We supply underground distribution crews who connect and isolate pad-mounted transformers and switchgear without shutting down the feeder.
We need a 15 kV, 200 A loadbreak elbow connector to join one cable to one apparatus bushing.

1. Carry 200 A continuously at 50 Hz. Withstand 42 kV for 5 minutes, a 95 kV impulse, and 10 kA for 10 cycles when closed.
2. Open and close live at load current, worked by hotstick. It need not interrupt faults.
3. Fit the IEEE 386 Figure 5 bushing. Working data, unstretched: socket 40.5 mm at the mouth, 31.5 mm at the floor, 88 mm deep; latch bore 28.5 mm, 82 mm deep; shoulder bore 64.5 mm, 12 mm deep. The probe is 12.7 mm across. Its metal ends 76 mm past the socket floor, and a non-conducting tip runs 62 mm further. The contact fingers begin 64 mm past the floor.
4. Take 95 mm² copper cable to IEC 60502-2, 8.7/15 kV, 22 to 25 mm over its insulation.
5. Come off the bushing at 222 to 890 N. The pulling eye bears 2,220 N and a 13.6 N·m twist. The stick's hook is 12 mm thick and closes round an eye up to 12 mm thick.
6. Crews fit the probe with a sleeve torque wrench set to 13.5 N·m. Its 4 mm drive pin sits 20.5 mm from the end of the probe's metal. The probe's tip must survive 150 N sideways.
7. Let our high-impedance detectors show whether the closed cable is live. They need 1 pF of coupling to the conductor. Any cover comes off at 36 to 218 N by hotstick.
8. Keep the outside at earth potential through a 14 AWG wire.
9. Work outdoors, wet and submerged.
10. Mated, fit a space 225 mm along the bushing axis from the housing's open end, 260 mm high and 80 mm wide. Weigh 1.2 kg at most.
11. We need 40,000 a year.

**Design reasoning**

**What the elbow must survive**

The cable is at 15/√3 = 8.7 kV to earth in service, but the tests at 42 kV and 95 kV set the insulation. Current sets the copper sections. The eye's 2,220 N is 2.5 times the highest permitted release force, so the bushing should let go long before the eye is in danger. There are two long interfaces, bushing to rubber and cable to rubber. Both must stay free of air, wet or dry.

**Building the leg outward from the crimp**

The leg starts at a 19.05 mm lug in a 20 mm bore. Insulating rubber could sit straight over the lug, but that leaves about 0.5 mm of air round the barrel. With rubber of relative permittivity 3 out to 48 mm, the field in that air at 42 kV is 42/(9.525 × (ln(20/19.05) + ln(48/20)/3)) = 13 kV/mm. Air in such a gap breaks down near 5, so this layout loses.

I surround the lug with a conductive rubber insert that touches it. The air then lies inside a live screen and carries no field. The insert's leg is 29 mm across, the insulation reaches 48 mm and the conductive shield 55 mm. At the insert's surface the impulse gives 95/(14.5 × ln(24/14.5)) = 13 kV/mm, against at least 25 for the insulating compound. The insulation is 9.3 mm thick round the insert's front, 9 behind it and 8 under the test electrode.

All the rubber is EPDM, in a conductive and an insulating compound. The shield is 3.2 mm thick on the barrel and 2.6 under the marking panel.

**Ending the cable's screen**

Where the cable's screen is cut back, the earthed surface has to flare away gradually. The cone opens from 20 mm to 48 mm inside. If it were one moulding with the shield, a 48 mm core would have to leave through a 20 mm bore, stretching it by 140%. So the cable entrance is a separate conductive moulding. Its 12 mm spigot butts on a step inside the shield and is bonded with conductive cement. Two tabs with 4.5 mm holes take the earth wire.

The 20 mm bore stretches 10 to 25% over the cable's insulation. From insert to screen there are 75 mm of squeezed interface. At the bushing there are 60 mm along the socket and 8.5 mm across its end face.

**Latch and release**

The insert also forms the floor of the socket and carries the locking ring. This ring stands about 1.8 mm into the socket and drops into the bushing's groove. It stretches and holds until the pull has built up, then lets go suddenly, which makes the break fast. It is the only latch.

**An eye that pulls on the whole housing**

In a plain rubber eye of this size, the two side bars total 2 × 11 × 9 = 198 mm², so 2,220 N gives 11 MPa. That is near breaking for filled EPDM. Steel has to carry the pull.

One bent leaf would have its foot on one side and would peel. I use two L-shaped leaves of full-hard 301 stainless, 1.9 mm thick, spot welded back to back. Their feet form a 44 × 39.6 mm plate under the rubber. About 1,290 mm² of it faces the pull, so the rubber sees 1.7 MPa. The steel stands 0.5 mm proud inside the eye's hole, where the mould grips it. The clear opening is therefore 19 × 14.5 mm, and the eye is 9 mm thick. The stick's head pushes on a cross-shaped pad at the foot of the eye.

**Probe, lug and contact pressure**

The probe screws into the lug with a 3/8-16 UNC thread and seats on its shoulder. At 13.5 N·m the preload is about 13.5/(0.2 × 0.009525) = 7.1 kN. In the 7.4 mm thread relief that is 165 MPa, and about 230 with the thread's twist. Hard-drawn plain copper, at 250 MPa yield, leaves little margin, so the rod is chromium copper, silvered. Drawn and aged, it yields above 300 MPa, but that temper isn't in the model yet. The lug's seat bears the shoulder: 7,100/55 = 129 MPa, about half the yield of its hard-drawn ETP copper. Its crimp barrel is annealed.

The smallest current section is at the wrench hole, about 74 mm², or 2.7 A/mm². A 10 kA fault for 0.2 s warms it by about 23 K. The rod's last 12 mm lie in the bushing's fingers.

**Putting out the arc**

The 62 mm follower is acetal, which gives off gas in the arc and cools it. It has to join the rod through a hole that leaves enough copper, so the joint is only 6.35 mm across. There 150 N at the tip gives 150 × 62/25.1 = 370 MPa. Acetal fails near 65. A pultruded glass-fibre core, at about 700, carries the bending and does not conduct. It is bonded in the rod with epoxy and held by a bought 2 × 12 mm spring pin, which lies below the surface. Against a push along the pin, its hole about halves the core's section modulus 7.5 mm inside the rod, where roughly half the moment remains, so the stress there can be as high, before any notch effect.

**Telling whether the cable is live**

An aluminium electrode in the insulation has a 23 mm plate facing the insert at 8 mm. The estimated coupling is 1.1 pF. A conductive cap snaps over the neck, and its central pip earths the electrode whenever the cap is on.

**Processes at 40,000 a year**

This volume carries moulds for all the rubber. Shield, entrance and cap are injection moulded, with cores that draw or strip out. The insert is compression moulded so that its live face has no gate scar. The insulation is injected between shield, entrance and insert through a 9 mm port in the stub on top, and cures to them. That port is a gap in the screen, but it is about 14 mm deep, so very little field reaches its end.

The eye's leaves are stamped, with a bend radius of four thicknesses for the hard strip. Lug and rod are turned from bar of their finished diameter. The electrode is turned, the follower core sawn, and the follower injection moulded over it.

**Order of assembly**

The welded and primed steel goes into the shield's mould. The insert is flexed in through the cuff, the entrance cemented on, and the three mouldings are set on cores with the electrode. The insulation is injected and cured, and the housing is trimmed and tested. The follower is moulded on its core, bonded in the rod, drilled through and pinned. The cap snaps on.

On site, the crew crimps the lug, pushes it up the leg to its stop, screws in the probe and earths a tab.

**Check against the brief**

- **Current:** 2.7 A/mm² at most; temperature rise to be tested.
- **10 kA for 10 cycles:** heating is small; to be tested.
- **42 kV and 95 kV:** the mean fields have margin, but the insert's front edge has only a 1.5 mm radius. The peak field there must be computed before the moulds are cut; to be tested.
- **Live switching:** to be tested on the bushing.
- **Bushing interface:** met on the working data. Those sizes must be checked against IEEE 386 before cores are cut.
- **Cable:** met, with 10 to 25% stretch over its insulation.
- **Release at 222 to 890 N:** to be tested.
- **Eye strength:** to be tested. The bends are estimated at 640 MPa against a yield of 965, and the weld edges may see more, so first samples are pulled. The stress under the 13.6 N·m twist isn't shown and has to be worked out too.
- **Hook:** met, with a 14.5 mm opening for 12 and a 9 mm eye for 12.
- **Probe torque:** met by calculation, 230 MPa against 300, provided the rod's temper is specified. The 4.2 mm hole takes the 4 mm pin, 20.5 mm from the end.
- **150 N at the tip:** about half the core's strength at the rod's mouth; the pin's hole must be calculated before release, and the joint tested.
- **Detector coupling:** 1.1 pF estimated for 1; to be tested.
- **Cap:** 100 N greased and 160 N dry estimated; to be tested.
- **Earthed outside:** intended with the wire on and the cap fitted; the resistance from cuff to tab, across the cemented lap, is still to be measured.
- **Submersion:** to be tested.
- **Space:** met. Length is 201.5 mm to the cap's pull ring, height about 234 mm and width 72 mm, slightly more with the cuff stretched.
- **Mass:** met at 1.05 kg.
- **Volume:** the processes suit 40,000 a year.

I accept two limits. The bonded housing cannot be opened for repair, and after closing on a fault both elbow and bushing must be replaced.

design.py (build123d, millimetres) builds the pieces and their assembly, and ends with product, the parts list, where each made piece names the folder of its shop programs. Its other words: bodies: what moves as one, the first standing still; joins: how the copies of a body hold; joints: a tree, each at 0 in the pose drawn; holds_by: the pair that keeps a setting, or hand, or load; stops: copies that meet at the end of a range; order: each copy with the way it comes from, and how far; show: about six seconds of the product at work; stands: false if it is held, hung or bolted down; mounted: what a wall, door or bench holds; comes_out: pulls right out; in_place: wound, tied or threaded where it sits; yearly: how many are made in a year; spec: the ratings, loads, sizes and flows of such a product; tools: tool points with their payload.

FILE: design.py
"""15 kV 200 A loadbreak elbow with capacitive test point."""
from functools import cache
from math import ceil, radians, tan

from build123d import *


# Housing. Its mouldings are built about the crossing of the barrel axis (X) and the leg axis (Z).
AXIS_HEIGHT = 192
WALL = 3.2
MOUTH_X, CUFF_D, CUFF_L = -124, 72, 21
BARREL_D, TAPER_X, TAPER_ANGLE, BACK_X = 64, -15, 8, 29.5
LEG_D, LEG_END_Z, BLEND_R = 55, -104.5, 12
BEAD_D, BEAD_H = 58, 3.5
LEG_BORE, ROOM_BACK_X, ROOM_BLEND_R = 48, 24.5, 5
PANEL_X, PANEL_L, PANEL_H, PANEL_R, PANEL_DEPTH = -70, 50, 20, 6, 0.6
STUB_ANGLE, STUB_TOP, STUB_D, STUB_FLANGE_D, STUB_FLANGE_H = 23, 41, 18, 23.5, 4
PORT_D, PORT_X = 9, 14  # the insulation is injected here; the port is cored upright through the stub
PAD_D, PAD_W, PAD_TOP_X = 50, 16, 37.5
EYE_X, EYE_TIP_X, EYE_W, EYE_CLIP, EYE_HOLE = 43, 62.5, 42, 9, 20
EYE_T, EYE_HOLE_FLAT, EYE_HOLE_CORNER = 9, PAD_TOP_X - EYE_X, 2

# Cable entrance: it laps into the shield under the bead, and its tabs earth both
TAIL_D, TAIL_L = 30, 21
TAB_Z, TAB_HOLE_X, TAB_HOLE = -147, 22.5, 4.5
TAB_APEX_X, TAB_ANGLE, TAB_R = 32.5, 38, 6
TAB_T, TAIL_MOUTH_D = 4, 25
LAP, LAP_D, BOND_LINE = 12, 51, 0.05  # the spigot butts on a step in the shield, and is bonded with conductive cement
LAP_TOP_Z = LEG_END_Z + LAP
CABLE_BORE, SCREEN_L, CABLE_LEAD = 20, 25, 10  # one bore stretches over 95 mm2 8.7/15 kV cable to IEC 60502-2
SCREEN_Z = SCREEN_L - AXIS_HEIGHT

# Socket, relaxed, for the IEEE 386 Figure 5 bushing; its sizes are to be checked against that standard
CUFF_BORE, CUFF_DEPTH = 64.5, 12
SOCKET_MOUTH_D, SOCKET_FLOOR_D, SOCKET_DEPTH = 40.5, 31.5, 88
LOCK_D, LOCK_DEPTH, LOCK_R = 28.5, 82, 2.5
SHOULDER_X = MOUTH_X + CUFF_DEPTH
FLOOR_X = SHOULDER_X + SOCKET_DEPTH

# Conductive insert
INSERT_FRONT_X, INSERT_BACK_X, INSERT_END_Z = -52, 15.5, -92
INSERT_FRONT_D, INSERT_BACK_D, INSERT_LEG_D = 39, 31, 29
POCKET_D, POCKET_Z = 18, -14  # grips the round sides of the lug, which keeps the insert live
PROBE_HOLE, PROBE_MOUTH_D, RECESS_D = 15, 19, 10  # clear of the probe and of its seat on the lug

# Test point
TEST_Z, BOSS_D, BOSS_X = -58, 41, 29
NECK_D, NECK_BORE, NECK_END_X = 34, 28, 42
RIB_X, RIB_R, GROOVE_R = 39, 1, 0.75  # a rib all round the neck snaps into a groove in the cap and seals there
VENT_R, VENT_L = 0.8, 6.5  # two flutes in the skirt let the air out until the rib reaches its groove
CAP_X, CAP_D, CAP_SKIRT, CAP_L = 31, 44.5, 15, 19.5
PULL_X, PULL_D, PULL_HOLE = 28.5, 36, 16
PULL_T, CAP_DEPTH, PIP_D = 8, 14.5, 7
CAP_SQUEEZE = 1  # of the skirt on the neck, and of the pip on the electrode
ELECTRODE_L, STEM_D, BUTTON_D, BUTTON_T = 19.5, 10, 16, 3
PLATE_D, PLATE_T, PLATE_R = 23, 6, 2.5  # the electrode's buried flange couples 1.1 pF to the insert
LOCATOR_D, LOCATOR_DEPTH = 3, 9  # a pin of the insulation's mould holds the electrode by this blind hole

# Eye reinforcement: two leaves back to back, whose feet form one plate under the cross pad. About the middle of the eye
RING_T, RING_COVER, RING_LEDGE = 1.9, 1.2, 0.5
SOLE_X, FOOT_REACH, FOOT_CORNER_R, FOOT_BEND_R = -17.5, 22, 16, 4 * RING_T
KEY_HOLE, KEY_Y, KEY_PITCH = 5, 16, 10  # the rubber keys through each foot

# Compression lug for 95 mm2, before crimping, about its tapped hole; both flats are contact faces
LUG_D, LUG_BORE, LUG_BORE_DEPTH = 19.05, 13.5, 46
LUG_END_Z, LUG_TOP_Z, LUG_CHAMFER = -68, 8, 1.5
PALM_Z, PALM_T = -7.5, 14
THREAD_D, THREAD_PITCH = 9.525, 25.4 / 16  # 3/8-16 UNC

# Probe for the IEEE 386 Figure 5 bushing. It is fitted on site, and its follower then stands out of the cuff
PROBE_D, EDGE_BREAK, SEAM_BREAK = 12.7, 0.5, 0.2
CONTACT_REACH = 76  # metal beyond the socket's floor; the bushing's fingers begin about 64 in
ROD_L = CONTACT_REACH - FLOOR_X - PALM_T / 2
RELIEF_D, RELIEF_L, THREAD_END = 7.4, 2.5, 13
PILOT_D, PILOT_CHAMFER, STUD_L = 7.5, 0.8, 19.5  # three pitches of pilot line the stud up before its thread bites
RECESS_X = STUD_L - PALM_T / 2 + 0.6
WRENCH_HOLE, WRENCH_FROM_END = 4.2, 20.5  # for the drive pin of a torque wrench whose sleeve slides over the probe
CORE_D, CORE_HOLE, CORE_IN_ROD, CORE_HOLE_DEPTH = 6.35, 6.5, 15, 15.5  # the play is filled with epoxy
PIN_D, PIN_L, PIN_WALL, PIN_SLOT, PIN_FROM_END = 2, 12, 0.4, 0.3, 7.5
PIN_FITTED_D = 2.04  # the spring pin is 2.3 when free and grips rod and core alike; it is drawn squeezed
FOLLOWER_L, NOSE_L, NOSE_D = 62, 7, 8
CORE_IN_FOLLOWER = FOLLOWER_L - 3
CORE_HOLES_X = PIN_FROM_END, CORE_IN_ROD - PIN_FROM_END - CORE_IN_FOLLOWER  # alike at both ends: one for the pin, one keys the follower
DRILL_ANGLE = 118


def section(*corners, plane=Plane.XZ):
    """A closed outline; a corner's third number is its radius."""
    with BuildSketch(plane) as outline:
        Polygon(*[corner[:2] for corner in corners], align=None)
        for u, v, radius in (corner for corner in corners if len(corner) == 3):
            fillet(outline.vertices().sort_by_distance((u, v, 0))[0], radius)
    return outline.sketch.face()


def drill_point(d):
    return d / 2 / tan(radians(DRILL_ANGLE / 2))


TEST_PLANE, TEST_AXIS = Plane.XZ.shift_origin((0, 0, TEST_Z)), Axis((0, 0, TEST_Z), (1, 0, 0))
STUB_PLANE = Plane.XY.rotated((0, STUB_ANGLE, 0))
LEAF_PLACES = [Location((EYE_X, 0, 0), (turn, 0, 0)) for turn in (0, 180)]


def elbow(barrel_d, leg_d, back_x, blend_r):
    """Tapered barrel and leg, blended and cut off square at the back."""
    far_x = 2 * BACK_X
    far_r = barrel_d / 2 - (far_x - TAPER_X) * tan(radians(TAPER_ANGLE))
    with BuildPart() as body:
        revolve(section((SHOULDER_X, 0), (SHOULDER_X, barrel_d / 2), (TAPER_X, barrel_d / 2, 30), (far_x, far_r), (far_x, 0)), Axis.X)
        with BuildSketch():
            Circle(leg_d / 2)
        extrude(amount=LEG_END_Z)
        fillet(body.edges().filter_by(GeomType.BSPLINE), blend_r)
        split(bisect_by=Plane.YZ.offset(back_x), keep=Keep.BOTTOM)
    return body.part


@cache
def shield_room():
    """The inside of the shield, behind the cuff."""
    with BuildPart() as room:
        add(elbow(BARREL_D - 2 * WALL, LEG_BORE, ROOM_BACK_X, ROOM_BLEND_R))
        with BuildSketch(Plane.YZ), Locations((0, TEST_Z)):
            Circle(NECK_BORE / 2)
        extrude(amount=NECK_END_X)
        with BuildSketch(), Locations((PORT_X, 0)):
            Circle(PORT_D / 2)
        extrude(amount=2 * STUB_TOP)
        split(bisect_by=STUB_PLANE.offset(STUB_TOP), keep=Keep.BOTTOM)
    return room.part


@cache
def socket():
    """The room for the bushing's cone, with the locking ring."""
    with BuildPart() as room:
        revolve(section((SHOULDER_X, 0), (SHOULDER_X, SOCKET_MOUTH_D / 2), (FLOOR_X, SOCKET_FLOOR_D / 2, 1), (FLOOR_X, 0)), Axis.X)
        with Locations(Plane.YZ.offset(SHOULDER_X + LOCK_DEPTH)):
            Torus(LOCK_D / 2 + LOCK_R, LOCK_R, mode=Mode.SUBTRACT)
    return room.part


@cache
def insert_body():
    """The outside of the conductive insert; it is live, so its edges are round."""
    with BuildPart() as body:
        revolve(section((INSERT_FRONT_X, 0), (INSERT_FRONT_X, INSERT_FRONT_D / 2, 1.5), (FLOOR_X, INSERT_FRONT_D / 2, 30),
                        (INSERT_BACK_X, INSERT_BACK_D / 2, 11), (INSERT_BACK_X, 0)), Axis.X)
        revolve(section((0, 0), (INSERT_LEG_D / 2, 0), (INSERT_LEG_D / 2, INSERT_END_Z, 3.5), (0, INSERT_END_Z)), Axis.Z)
    return body.part


def eye_outline(base_x, inset):
    tip, half, clip = EYE_TIP_X - EYE_X - inset, EYE_W / 2 - inset, EYE_CLIP - inset / 2
    upper = [(base_x, half, 1.5), (tip - clip, half, 1.5), (tip, half - clip, 1.5)]
    return upper + [(x, -z, r) for x, z, r in reversed(upper)]


def eye_hole(inset):
    """The D-shaped hole for the hotstick's hook, about the middle of the eye."""
    with BuildSketch() as hole:
        with BuildLine():
            r, flat = EYE_HOLE / 2 - inset, EYE_HOLE_FLAT + inset
            Polyline((0, r), (flat, r), (flat, -r), (0, -r))
            ThreePointArc((0, -r), (r, 0), (0, r))
        make_face()
        fillet(hole.vertices().group_by(Axis.X)[0], EYE_HOLE_CORNER - inset)
    return hole.sketch


@cache
def make_eye_reinforcement():
    tip_x, instep_x = EYE_TIP_X - EYE_X, SOLE_X + RING_T
    with BuildPart() as leaf:
        extrude(section((tip_x, 0), (tip_x, RING_T), (instep_x, RING_T, FOOT_BEND_R), (instep_x, EYE_W), (SOLE_X, EYE_W),
                        (SOLE_X, 0, FOOT_BEND_R + RING_T), plane=Plane.XY), EYE_W / 2, both=True)
        extrude(section(*eye_outline(2 * SOLE_X, RING_COVER)), EYE_W, both=True, mode=Mode.INTERSECT)
        with BuildSketch(Plane.YZ):
            RectangleRounded(2 * FOOT_REACH, EYE_W - 2 * RING_COVER, FOOT_CORNER_R)
            with Locations((KEY_Y, 0)), GridLocations(0, KEY_PITCH, 1, 2):
                Circle(KEY_HOLE / 2, mode=Mode.SUBTRACT)
        extrude(amount=EYE_X, both=True, mode=Mode.INTERSECT)
        with BuildSketch(Plane.XZ):
            add(eye_hole(RING_LEDGE))
        extrude(amount=EYE_T, both=True, mode=Mode.SUBTRACT)
    return leaf.part


def eye_steel():
    """Both leaves, spot welded, in their place in the shield."""
    with BuildPart() as steel, Locations(*LEAF_PLACES):
        add(make_eye_reinforcement())
    return steel.part


@cache
def shield_body():
    """The outside of the shield, with the cuff's bore."""
    cuff_back = MOUTH_X + CUFF_L
    with BuildPart() as pad:  # the hotstick's head bears on this cross
        with BuildSketch(Plane.YZ.offset(ROOM_BACK_X + 1)) as cross:
            Rectangle(2 * PAD_D, PAD_W)
            Rectangle(PAD_W, 2 * PAD_D)
            Circle(PAD_D / 2, mode=Mode.INTERSECT)
            fillet(cross.vertices(), 2.5)
        extrude(amount=PAD_TOP_X - ROOM_BACK_X - 1)
        fillet(pad.edges().group_by(Axis.X)[-1], 2)
    with BuildPart() as eye:
        extrude(section(*eye_outline(BACK_X - EYE_X, 0)), EYE_T / 2, both=True)
        fillet(eye.edges().filter_by(Plane.XZ), 0.6)
        with BuildSketch(Plane.XZ):
            add(eye_hole(0))
        extrude(amount=EYE_T, both=True, mode=Mode.SUBTRACT)
    with BuildPart() as panel:
        with BuildSketch(Plane.XZ), Locations((PANEL_X, 0)):
            RectangleRounded(PANEL_L, PANEL_H, PANEL_R)
        extrude(amount=BARREL_D)
        with Locations(Plane.YZ.offset(PANEL_X)):
            Cylinder(BARREL_D / 2 - PANEL_DEPTH, 2 * PANEL_L, mode=Mode.SUBTRACT)
    with BuildPart() as shield:
        add(elbow(BARREL_D, LEG_D, BACK_X, BLEND_R))
        fillet(shield.faces().sort_by(Axis.X)[-1].edges(), 1.5)
        # cuff
        revolve(section((MOUTH_X, CUFF_BORE / 2, 1), (MOUTH_X, CUFF_D / 2, 1.5), (cuff_back, CUFF_D / 2, 2), (cuff_back, 0),
                        (SHOULDER_X, 0), (SHOULDER_X, CUFF_BORE / 2, 0.5)), Axis.X)
        fillet([e for e in shield.edges().filter_by(GeomType.CIRCLE)
                if abs(e.radius - BARREL_D / 2) + abs(e.arc_center.X - cuff_back) < 0.01], 1)
        # bead at the end of the leg
        revolve(section((0, LEG_END_Z), (BEAD_D / 2, LEG_END_Z, 1.2), (BEAD_D / 2, LEG_END_Z + BEAD_H, 1.2), (0, LEG_END_Z + BEAD_H)), Axis.Z)
        # test point boss, neck and the rib for the cap
        revolve(section((0, 0), (0, BOSS_D / 2), (BOSS_X, BOSS_D / 2, 0.8), (BOSS_X, NECK_D / 2, 0.5), (NECK_END_X, NECK_D / 2, 1.5),
                        (NECK_END_X, 0), plane=TEST_PLANE), TEST_AXIS)
        with Locations(Plane.YZ.offset(RIB_X)), Locations((0, TEST_Z)):
            Torus(NECK_D / 2, RIB_R)
        # gate stub
        with BuildSketch(STUB_PLANE):
            Circle(STUB_D / 2)
        extrude(amount=STUB_TOP)
        fillet(shield.edges(Select.NEW), 1)
        with BuildSketch(STUB_PLANE.offset(STUB_TOP)):
            Circle(STUB_FLANGE_D / 2)
        extrude(amount=-STUB_FLANGE_H)
        fillet([e for e in shield.edges().filter_by(GeomType.CIRCLE) if abs(e.radius - STUB_FLANGE_D / 2) < 0.01], 1.8)
        add(pad.part)
        with Locations((EYE_X, 0, 0)):
            add(eye.part)
        add(panel.part, mode=Mode.SUBTRACT)
    return shield.part


def lap_seat():
    """The shield's counterbore for the cable entrance."""
    with BuildPart() as seat:
        revolve(section((0, LEG_END_Z), (LAP_D / 2 + EDGE_BREAK, LEG_END_Z), (LAP_D / 2, LEG_END_Z + 1), (LAP_D / 2, LAP_TOP_Z),
                        (0, LAP_TOP_Z)), Axis.Z)
    return seat.part


def make_shield():
    """Its origin is the middle of the eye, toward whose steel the rubber shrinks."""
    with BuildPart() as shield:
        add(shield_body())
        for room in (shield_room(), lap_seat(), eye_steel()):
            add(room, mode=Mode.SUBTRACT)
    return shield.part.translate((-EYE_X, 0, 0), transform=True)


# The inside of the cable entrance flares from the cable's screen to the shield: the stress cone
STRESS_CONE = [(CABLE_BORE / 2, SCREEN_Z), (CABLE_BORE / 2 + 1.5, SCREEN_Z + 1.5, 2), (LEG_BORE / 2 - WALL, LEG_END_Z, 20),
               (LEG_BORE / 2, LAP_TOP_Z)]


def entrance_room():
    """The inside of the cable entrance: lead-in, seat for the cable's screen, and stress cone."""
    with BuildPart() as room:
        revolve(section((0, -AXIS_HEIGHT), (TAIL_MOUTH_D / 2, -AXIS_HEIGHT), (CABLE_BORE / 2, CABLE_LEAD - AXIS_HEIGHT, 10),
                        *STRESS_CONE, (0, LAP_TOP_Z)), Axis.Z)
    return room.part


def make_cable_entrance():
    tab_half = TAB_APEX_X * tan(radians(TAB_ANGLE))
    spigot_r = LAP_D / 2 - BOND_LINE
    with BuildPart() as entrance:
        extrude(section((0, TAB_Z - tab_half), (TAB_APEX_X, TAB_Z, TAB_R), (0, TAB_Z + tab_half), (-TAB_APEX_X, TAB_Z, TAB_R)), TAB_T / 2, both=True)
        fillet(entrance.edges().filter_by(Plane.XZ), 0.8)
        with BuildSketch(Plane.XZ), Locations((TAB_HOLE_X, TAB_Z), (-TAB_HOLE_X, TAB_Z)):
            Circle(TAB_HOLE / 2)
        extrude(amount=TAB_T, both=True, mode=Mode.SUBTRACT)
        revolve(section((0, -AXIS_HEIGHT), (TAIL_D / 2, -AXIS_HEIGHT, 1), (TAIL_D / 2, TAIL_L - AXIS_HEIGHT, 20),
                        (LEG_BORE / 2, LEG_END_Z), (spigot_r, LEG_END_Z), (spigot_r, LAP_TOP_Z), (0, LAP_TOP_Z)), Axis.Z)
        fillet(entrance.edges(Select.NEW), 0.6)
        add(entrance_room(), mode=Mode.SUBTRACT)
    return entrance.part


@cache
def lug_room():
    """The cable bore and the pocket that grips the lug; its end stops the lug in line with the probe."""
    with BuildPart() as room:
        revolve(section((0, SCREEN_Z), (CABLE_BORE / 2, SCREEN_Z), (CABLE_BORE / 2, POCKET_Z - 4), (POCKET_D / 2, POCKET_Z),
                        (POCKET_D / 2, LUG_TOP_Z, 1.5), (0, LUG_TOP_Z)), Axis.Z)
    return room.part


def probe_room():
    """The probe's way to the lug, with a coned mouth, and the recess behind the lug for its pilot."""
    with BuildPart() as room:
        revolve(section((FLOOR_X, 0), (FLOOR_X, PROBE_MOUTH_D / 2), (FLOOR_X + 4, PROBE_HOLE / 2), (0, PROBE_HOLE / 2),
                        (0, RECESS_D / 2), (RECESS_X, RECESS_D / 2, 1.5), (RECESS_X, 0)), Axis.X)
    return room.part


def make_conductive_insert():
    with BuildPart() as insert:
        add(insert_body())
        for room in (socket(), lug_room(), probe_room()):
            add(room, mode=Mode.SUBTRACT)
    return insert.part


def electrode_spool():
    plate_x = PLATE_T - ELECTRODE_L
    with BuildPart() as spool:
        revolve(section((0, 0), (0, BUTTON_D / 2), (-BUTTON_T, BUTTON_D / 2), (-BUTTON_T, STEM_D / 2), (plate_x, STEM_D / 2),
                        (plate_x, PLATE_D / 2, PLATE_R), (-ELECTRODE_L, PLATE_D / 2, PLATE_R), (-ELECTRODE_L, 0)), Axis.X)
    return spool.part


def make_test_electrode():
    with BuildPart() as electrode:
        add(electrode_spool())
        revolve(section((0, 0), (0, LOCATOR_D / 2), (-LOCATOR_DEPTH, LOCATOR_D / 2), (-LOCATOR_DEPTH - drill_point(LOCATOR_D), 0)),
                Axis.X, mode=Mode.SUBTRACT)
    return electrode.part


def make_insulation():
    with BuildPart() as insulation:
        add(shield_room())
        split(bisect_by=Plane.XY.offset(LAP_TOP_Z))
        revolve(section((0, SCREEN_L - AXIS_HEIGHT), *STRESS_CONE, (0, LAP_TOP_Z)), Axis.Z)
        for room in (insert_body(), socket(), lug_room(), Pos(NECK_END_X, 0, TEST_Z) * electrode_spool()):
            add(room, mode=Mode.SUBTRACT)
        fillet(insulation.edges().group_by(Axis.X)[0].sort_by(SortBy.RADIUS)[0], 1.5)
    return insulation.part


def make_test_point_cap():
    bore_r, pip_x = NECK_D / 2 - CAP_SQUEEZE, NECK_END_X - CAP_X - CAP_SQUEEZE
    with BuildPart() as cap:
        with BuildSketch(Plane.XZ):
            SlotCenterPoint((0, 0), (PULL_X, 0), PULL_D)
            with Locations((PULL_X, 0)):
                Circle(PULL_HOLE / 2, mode=Mode.SUBTRACT)
        extrude(amount=PULL_T / 2, both=True)
        fillet([e for f in cap.faces().filter_by(Axis.Y) for e in f.outer_wire().edges()], 2)
        split(bisect_by=Plane.YZ.offset(CAP_DEPTH + 1))
        # cup; the pip in its floor presses on the electrode and earths it
        revolve(section((pip_x, 0), (pip_x, PIP_D / 2, 0.8), (CAP_DEPTH, PIP_D / 2 + 1, 0.8), (CAP_DEPTH, bore_r, 1), (3, bore_r),
                        (0, NECK_D / 2 + RIB_R), (0, CAP_D / 2, 1.5), (CAP_SKIRT, CAP_D / 2, 2),
                        (CAP_L, PULL_D / 2 + 0.8, 1), (CAP_L, 0)), Axis.X)
        with Locations(Plane.YZ.offset(RIB_X - CAP_X)):
            Torus(bore_r, GROOVE_R, mode=Mode.SUBTRACT)
        with BuildSketch(Plane.YZ), PolarLocations(bore_r, 2):
            Circle(VENT_R)
        extrude(amount=VENT_L, mode=Mode.SUBTRACT)
    return cap.part


def make_compression_lug():
    r, bore_top = LUG_D / 2, LUG_END_Z + LUG_BORE_DEPTH
    with BuildPart() as lug:
        revolve(section((0, LUG_TOP_Z), (r - LUG_CHAMFER, LUG_TOP_Z), (r, LUG_TOP_Z - LUG_CHAMFER), (r, LUG_END_Z),
                        (LUG_BORE / 2 + EDGE_BREAK, LUG_END_Z), (LUG_BORE / 2, LUG_END_Z + EDGE_BREAK),
                        (LUG_BORE / 2, bore_top), (0, bore_top + drill_point(LUG_BORE))), Axis.Z)
        with BuildSketch(Plane.XY.offset(PALM_Z)), GridLocations(PALM_T + LUG_D, 0, 2, 1):
            Rectangle(LUG_D, LUG_D)
        extrude(amount=LUG_TOP_Z - PALM_Z, mode=Mode.SUBTRACT)
        with Locations(Plane.YZ):
            Hole(THREAD_D / 2)
    return lug.part


def make_probe_rod():
    r, lead, hole_end = PROBE_D / 2, (THREAD_D - PILOT_D) / 2, CORE_HOLE_DEPTH - ROD_L
    with BuildPart() as rod:
        revolve(section((STUD_L, 0), (STUD_L, PILOT_D / 2 - PILOT_CHAMFER), (STUD_L - PILOT_CHAMFER, PILOT_D / 2),
                        (THREAD_END + lead, PILOT_D / 2), (THREAD_END, THREAD_D / 2), (RELIEF_L, THREAD_D / 2),
                        (RELIEF_L, RELIEF_D / 2), (0, RELIEF_D / 2), (0, r),
                        (SEAM_BREAK - ROD_L, r), (-ROD_L, r - SEAM_BREAK), (-ROD_L, CORE_HOLE / 2 + EDGE_BREAK),
                        (EDGE_BREAK - ROD_L, CORE_HOLE / 2), (hole_end, CORE_HOLE / 2), (hole_end + drill_point(CORE_HOLE), 0)), Axis.X)
        with Locations((WRENCH_FROM_END - ROD_L, 0)):
            Hole(WRENCH_HOLE / 2)
        with Locations((PIN_FROM_END - ROD_L, 0)):
            Hole(PIN_D / 2)
    return rod.part


@cache
def make_follower_core():
    with BuildPart() as core:
        with BuildSketch(Plane.YZ.offset(-CORE_IN_FOLLOWER)):
            Circle(CORE_D / 2)
        extrude(amount=CORE_IN_FOLLOWER + CORE_IN_ROD)
        with Locations([(x, 0) for x in CORE_HOLES_X]):
            Hole(PIN_D / 2)
    return core.part


def make_arc_follower(r=PROBE_D / 2):
    with BuildPart() as follower:
        revolve(section((0, 0), (0, r - SEAM_BREAK), (-SEAM_BREAK, r), (NOSE_L - FOLLOWER_L, r, 5),
                        (-FOLLOWER_L, NOSE_D / 2, 2), (-FOLLOWER_L, 0)), Axis.X)
        add(make_follower_core(), mode=Mode.SUBTRACT)
    return follower.part


def make_follower_pin():
    with BuildPart() as pin:
        Cylinder(PIN_FITTED_D / 2, PIN_L)
        chamfer(pin.edges().filter_by(GeomType.CIRCLE), PIN_WALL / 2)
        Hole(PIN_FITTED_D / 2 - PIN_WALL)
        Box(PIN_D, PIN_SLOT, PIN_L, align=(Align.MIN, Align.CENTER, Align.CENTER), mode=Mode.SUBTRACT)
    return pin.part


ROD_X = -PALM_T / 2
FOLLOWER_X = ROD_X - ROD_L
TEST_HEIGHT = AXIS_HEIGHT + TEST_Z
SIDE_BAR_Z = (EYE_W + EYE_HOLE) / 4
UNSCREWED, CAP_OFF = 360 * ceil(STUD_L / THREAD_PITCH), 40

if __name__ == "__main__":
    assembly = Compound(children=[
        Location((EYE_X, 0, AXIS_HEIGHT)) * make_shield(),  # Shield-1
        *[Location((0, 0, AXIS_HEIGHT)) * place * make_eye_reinforcement() for place in LEAF_PLACES],  # Eye reinforcement
        Location((0, 0, AXIS_HEIGHT)) * make_cable_entrance(),  # Cable entrance-1
        Location((0, 0, AXIS_HEIGHT)) * make_conductive_insert(),  # Conductive insert-1
        Location((0, 0, AXIS_HEIGHT)) * make_insulation(),  # Insulation-1
        Location((NECK_END_X, 0, TEST_HEIGHT)) * make_test_electrode(),  # Test electrode-1
        Location((CAP_X, 0, TEST_HEIGHT)) * make_test_point_cap(),  # Test point cap-1
        Location((0, 0, AXIS_HEIGHT)) * make_compression_lug(),  # Compression lug-1
        Location((ROD_X, 0, AXIS_HEIGHT)) * make_probe_rod(),  # Probe rod-1
        Location((FOLLOWER_X, 0, AXIS_HEIGHT)) * make_follower_core(),  # Follower core-1
        Location((FOLLOWER_X, 0, AXIS_HEIGHT)) * make_arc_follower(),  # Arc follower-1
        Location((FOLLOWER_X + PIN_FROM_END, 0, AXIS_HEIGHT)) * make_follower_pin(),  # Follower pin-1
    ])

CONDUCTIVE = {"material": "rubber EPDM", "compound": "conductive, carbon-filled, 70 Shore A, at most 100 ohm cm"}
INSULATING = {"material": "rubber EPDM", "compound": "insulating, clay-filled, strained, 55 Shore A, at least 1e15 ohm cm and 25 kV/mm"}

product = {
    "name": "15 kV 200 A loadbreak elbow connector",
    "yearly": 40000,
    "pieces": {
        "Shield": {"folder": "shield", **CONDUCTIVE, "finish": "#3f474e rubber"},
        # The paint on the eye's steel and on the buried part of the electrode is conductive bonding primer
        "Eye reinforcement": {"folder": "eye_reinforcement", "material": "stainless spring steel 301", "finish": "black paint",
                              "temper": "full hard, yield 965 MPa at least"},
        "Cable entrance": {"folder": "cable_entrance", **CONDUCTIVE, "finish": "#262b30 rubber"},
        "Conductive insert": {"folder": "conductive_insert", **CONDUCTIVE, "finish": "black rubber"},
        "Insulation": {"folder": "insulation", **INSULATING, "finish": "grey rubber"},
        "Test electrode": {"folder": "test_electrode", "material": "aluminium 6061-T6", "finish": "aluminium"},
        "Test point cap": {"folder": "test_point_cap", **CONDUCTIVE, "finish": "#262b30 rubber"},
        "Compression lug": {"folder": "compression_lug", "material": "copper ETP", "finish": "tin",
                            "temper": "H04 hard drawn, yield 250 MPa at least; crimp barrel annealed by induction",
                            "threads": [{"male": False, "d": THREAD_D, "pitch": THREAD_PITCH, "from": [ROD_X, 0, 0], "to": [-ROD_X, 0, 0]}]},
        "Probe rod": {"folder": "probe_rod", "material": "copper CuCr1Zr", "finish": "silver",
                      "threads": [{"male": True, "d": THREAD_D, "pitch": THREAD_PITCH, "from": [RELIEF_L, 0, 0], "to": [THREAD_END, 0, 0]}]},
        "Follower core": {"folder": "follower_core", "material": "pultruded GRP", "finish": "#c8d0a8 plastic"},
        "Arc follower": {"folder": "arc_follower", "material": "acetal (POM)", "finish": "white plastic"},
        "Follower pin": {"bought": f"slotted spring pin ISO 8752 {PIN_D} x {PIN_L}", "material": "stainless spring steel 301",
                         "finish": "stainless steel"},
    },
    "bodies": {
        "housing": ["Shield-1"],
        "cap": ["Test point cap-1"],
        "probe": ["Probe rod-1", "Follower core-1", "Arc follower-1", "Follower pin-1"],
    },
    "joins": [
        ["Eye reinforcement-1", "Eye reinforcement-2", "weld"],  # four spot welds: two just above the bends, two in the crown
        *[["Shield-1", copy, "overmould"] for copy in ("Eye reinforcement-1", "Eye reinforcement-2")],
        *[["Insulation-1", copy, "overmould"] for copy in ("Shield-1", "Cable entrance-1", "Conductive insert-1", "Test electrode-1")],
        ["Cable entrance-1", "Shield-1", "glue"],  # conductive EPDM cement, which vulcanises as the insulation cures
        ["Compression lug-1", "Conductive insert-1", "press"],
        ["Arc follower-1", "Follower core-1", "overmould"],
        ["Follower core-1", "Probe rod-1", "glue"],  # heat-cured epoxy, with the follower held against the rod
        *[["Follower pin-1", copy, "press"] for copy in ("Probe rod-1", "Follower core-1")],
    ],
    "joints": [
        {"name": "cap", "type": "turn-slide", "on": "housing", "moves": "cap", "at": [CAP_X, 0, TEST_HEIGHT], "axis": [1, 0, 0],
         "range": [0, CAP_OFF], "comes_out": True, "holds_by": ["Test point cap-1", "Shield-1"]},
        {"name": "probe", "type": "screw", "on": "housing", "moves": "probe", "at": [ROD_X, 0, AXIS_HEIGHT], "axis": [-1, 0, 0],
         "pitch": THREAD_PITCH, "range": [0, UNSCREWED], "comes_out": True},
    ],
    "stops": [
        {"joint": "probe", "at": 0, "between": ["Probe rod-1", "Compression lug-1"]},
        # The pip meets the electrode, and the neck's rib in its groove sets the cap's place
        {"joint": "cap.slide", "at": 0, "between": ["Test point cap-1", "Test electrode-1"]},
    ],
    "order": [
        {"put": ["Eye reinforcement-1"]},
        {"put": ["Eye reinforcement-2"], "from": [0, -1, 0], "travel": 20},
        {"put": ["Shield-1"], "from": [-1, 0, 0], "travel": 50},  # moulded round the steel, not pushed on
        {"put": ["Conductive insert-1"], "from": [-1, 0, 0], "travel": 150},  # flexed in through the cuff, leg first
        {"put": ["Cable entrance-1"], "from": [0, 0, -1], "travel": 20},
        {"put": ["Test electrode-1"], "from": [1, 0, 0], "travel": 30},
        {"put": ["Insulation-1"], "in_place": "poured"},  # injected through the stub and cured
        {"put": ["Test point cap-1"], "from": [1, 0, 0], "travel": 30},
        {"put": ["Compression lug-1"], "from": [0, 0, -1], "travel": 210},  # on site, crimped on the cable, which is left out
        {"group": "probe", "steps": [
            {"put": ["Follower core-1"]},
            {"put": ["Arc follower-1"], "from": [-1, 0, 0], "travel": 70},  # moulded round the core, not pushed on
            {"put": ["Probe rod-1"], "from": [1, 0, 0], "travel": 25},
            {"put": ["Follower pin-1"], "from": [0, 0, 1], "travel": 20},  # once the epoxy has cured and the drill has been run through again
        ]},
        {"put": ["@probe"], "from": [-1, 0, 0], "travel": 140},  # on site; screwed home with the torque wrench
    ],
    "show": [
        {"move": {"probe": UNSCREWED}, "seconds": 1.5},
        {"move": {"probe": 0}, "seconds": 1.5},
        {"move": {"cap.slide": CAP_OFF}, "seconds": 1.5},
        {"move": {"cap.slide": 0}, "seconds": 1.5},
    ],
    "stands": False,
    "mounted": ["Insulation-1"],  # no wall holds it but the bushing, by socket, locking ring and cuff
    "spec": {
        "mates": [["Insulation-1", "IEEE 386 Figure 5 loadbreak interface"], ["Probe rod-1", "IEEE 386 Figure 5 probe"],
                  ["Compression lug-1", "95 mm2 conductor"], ["Cable entrance-1", "IEC 60502-2 cable screen"]],
        "swap": {"pull": [1, 0, 0], "grip": "Eye reinforcement-1", "release": "locking ring", "live": True, "tools": True},
        # Volts are between phases. Ratings and sealing hold with the cable fitted and the elbow on its bushing.
        "volts": 15000, "amps": 200, "hz": 50, "ka": 10, "bil_kv": 95, "watts_lost": 2, "ip": 68, "grams": 1050, "use": "outdoor, wet",
        # The eye also bears the hotstick's twist of 13.6 N m, stated as a couple on its side bars.
        "loads": [{"on": "Eye reinforcement-1", "newtons": 2220, "way": [1, 0, 0], "at": [EYE_X + EYE_HOLE / 2, 0, AXIS_HEIGHT]},
                  *[{"on": "Eye reinforcement-1", "newtons": 13600 / (2 * SIDE_BAR_Z), "way": [0, side, 0],
                     "at": [EYE_X, 0, AXIS_HEIGHT + side * SIDE_BAR_Z]} for side in (1, -1)],
                  {"joint": "probe", "newton_metres": 13.5}],
    },
}
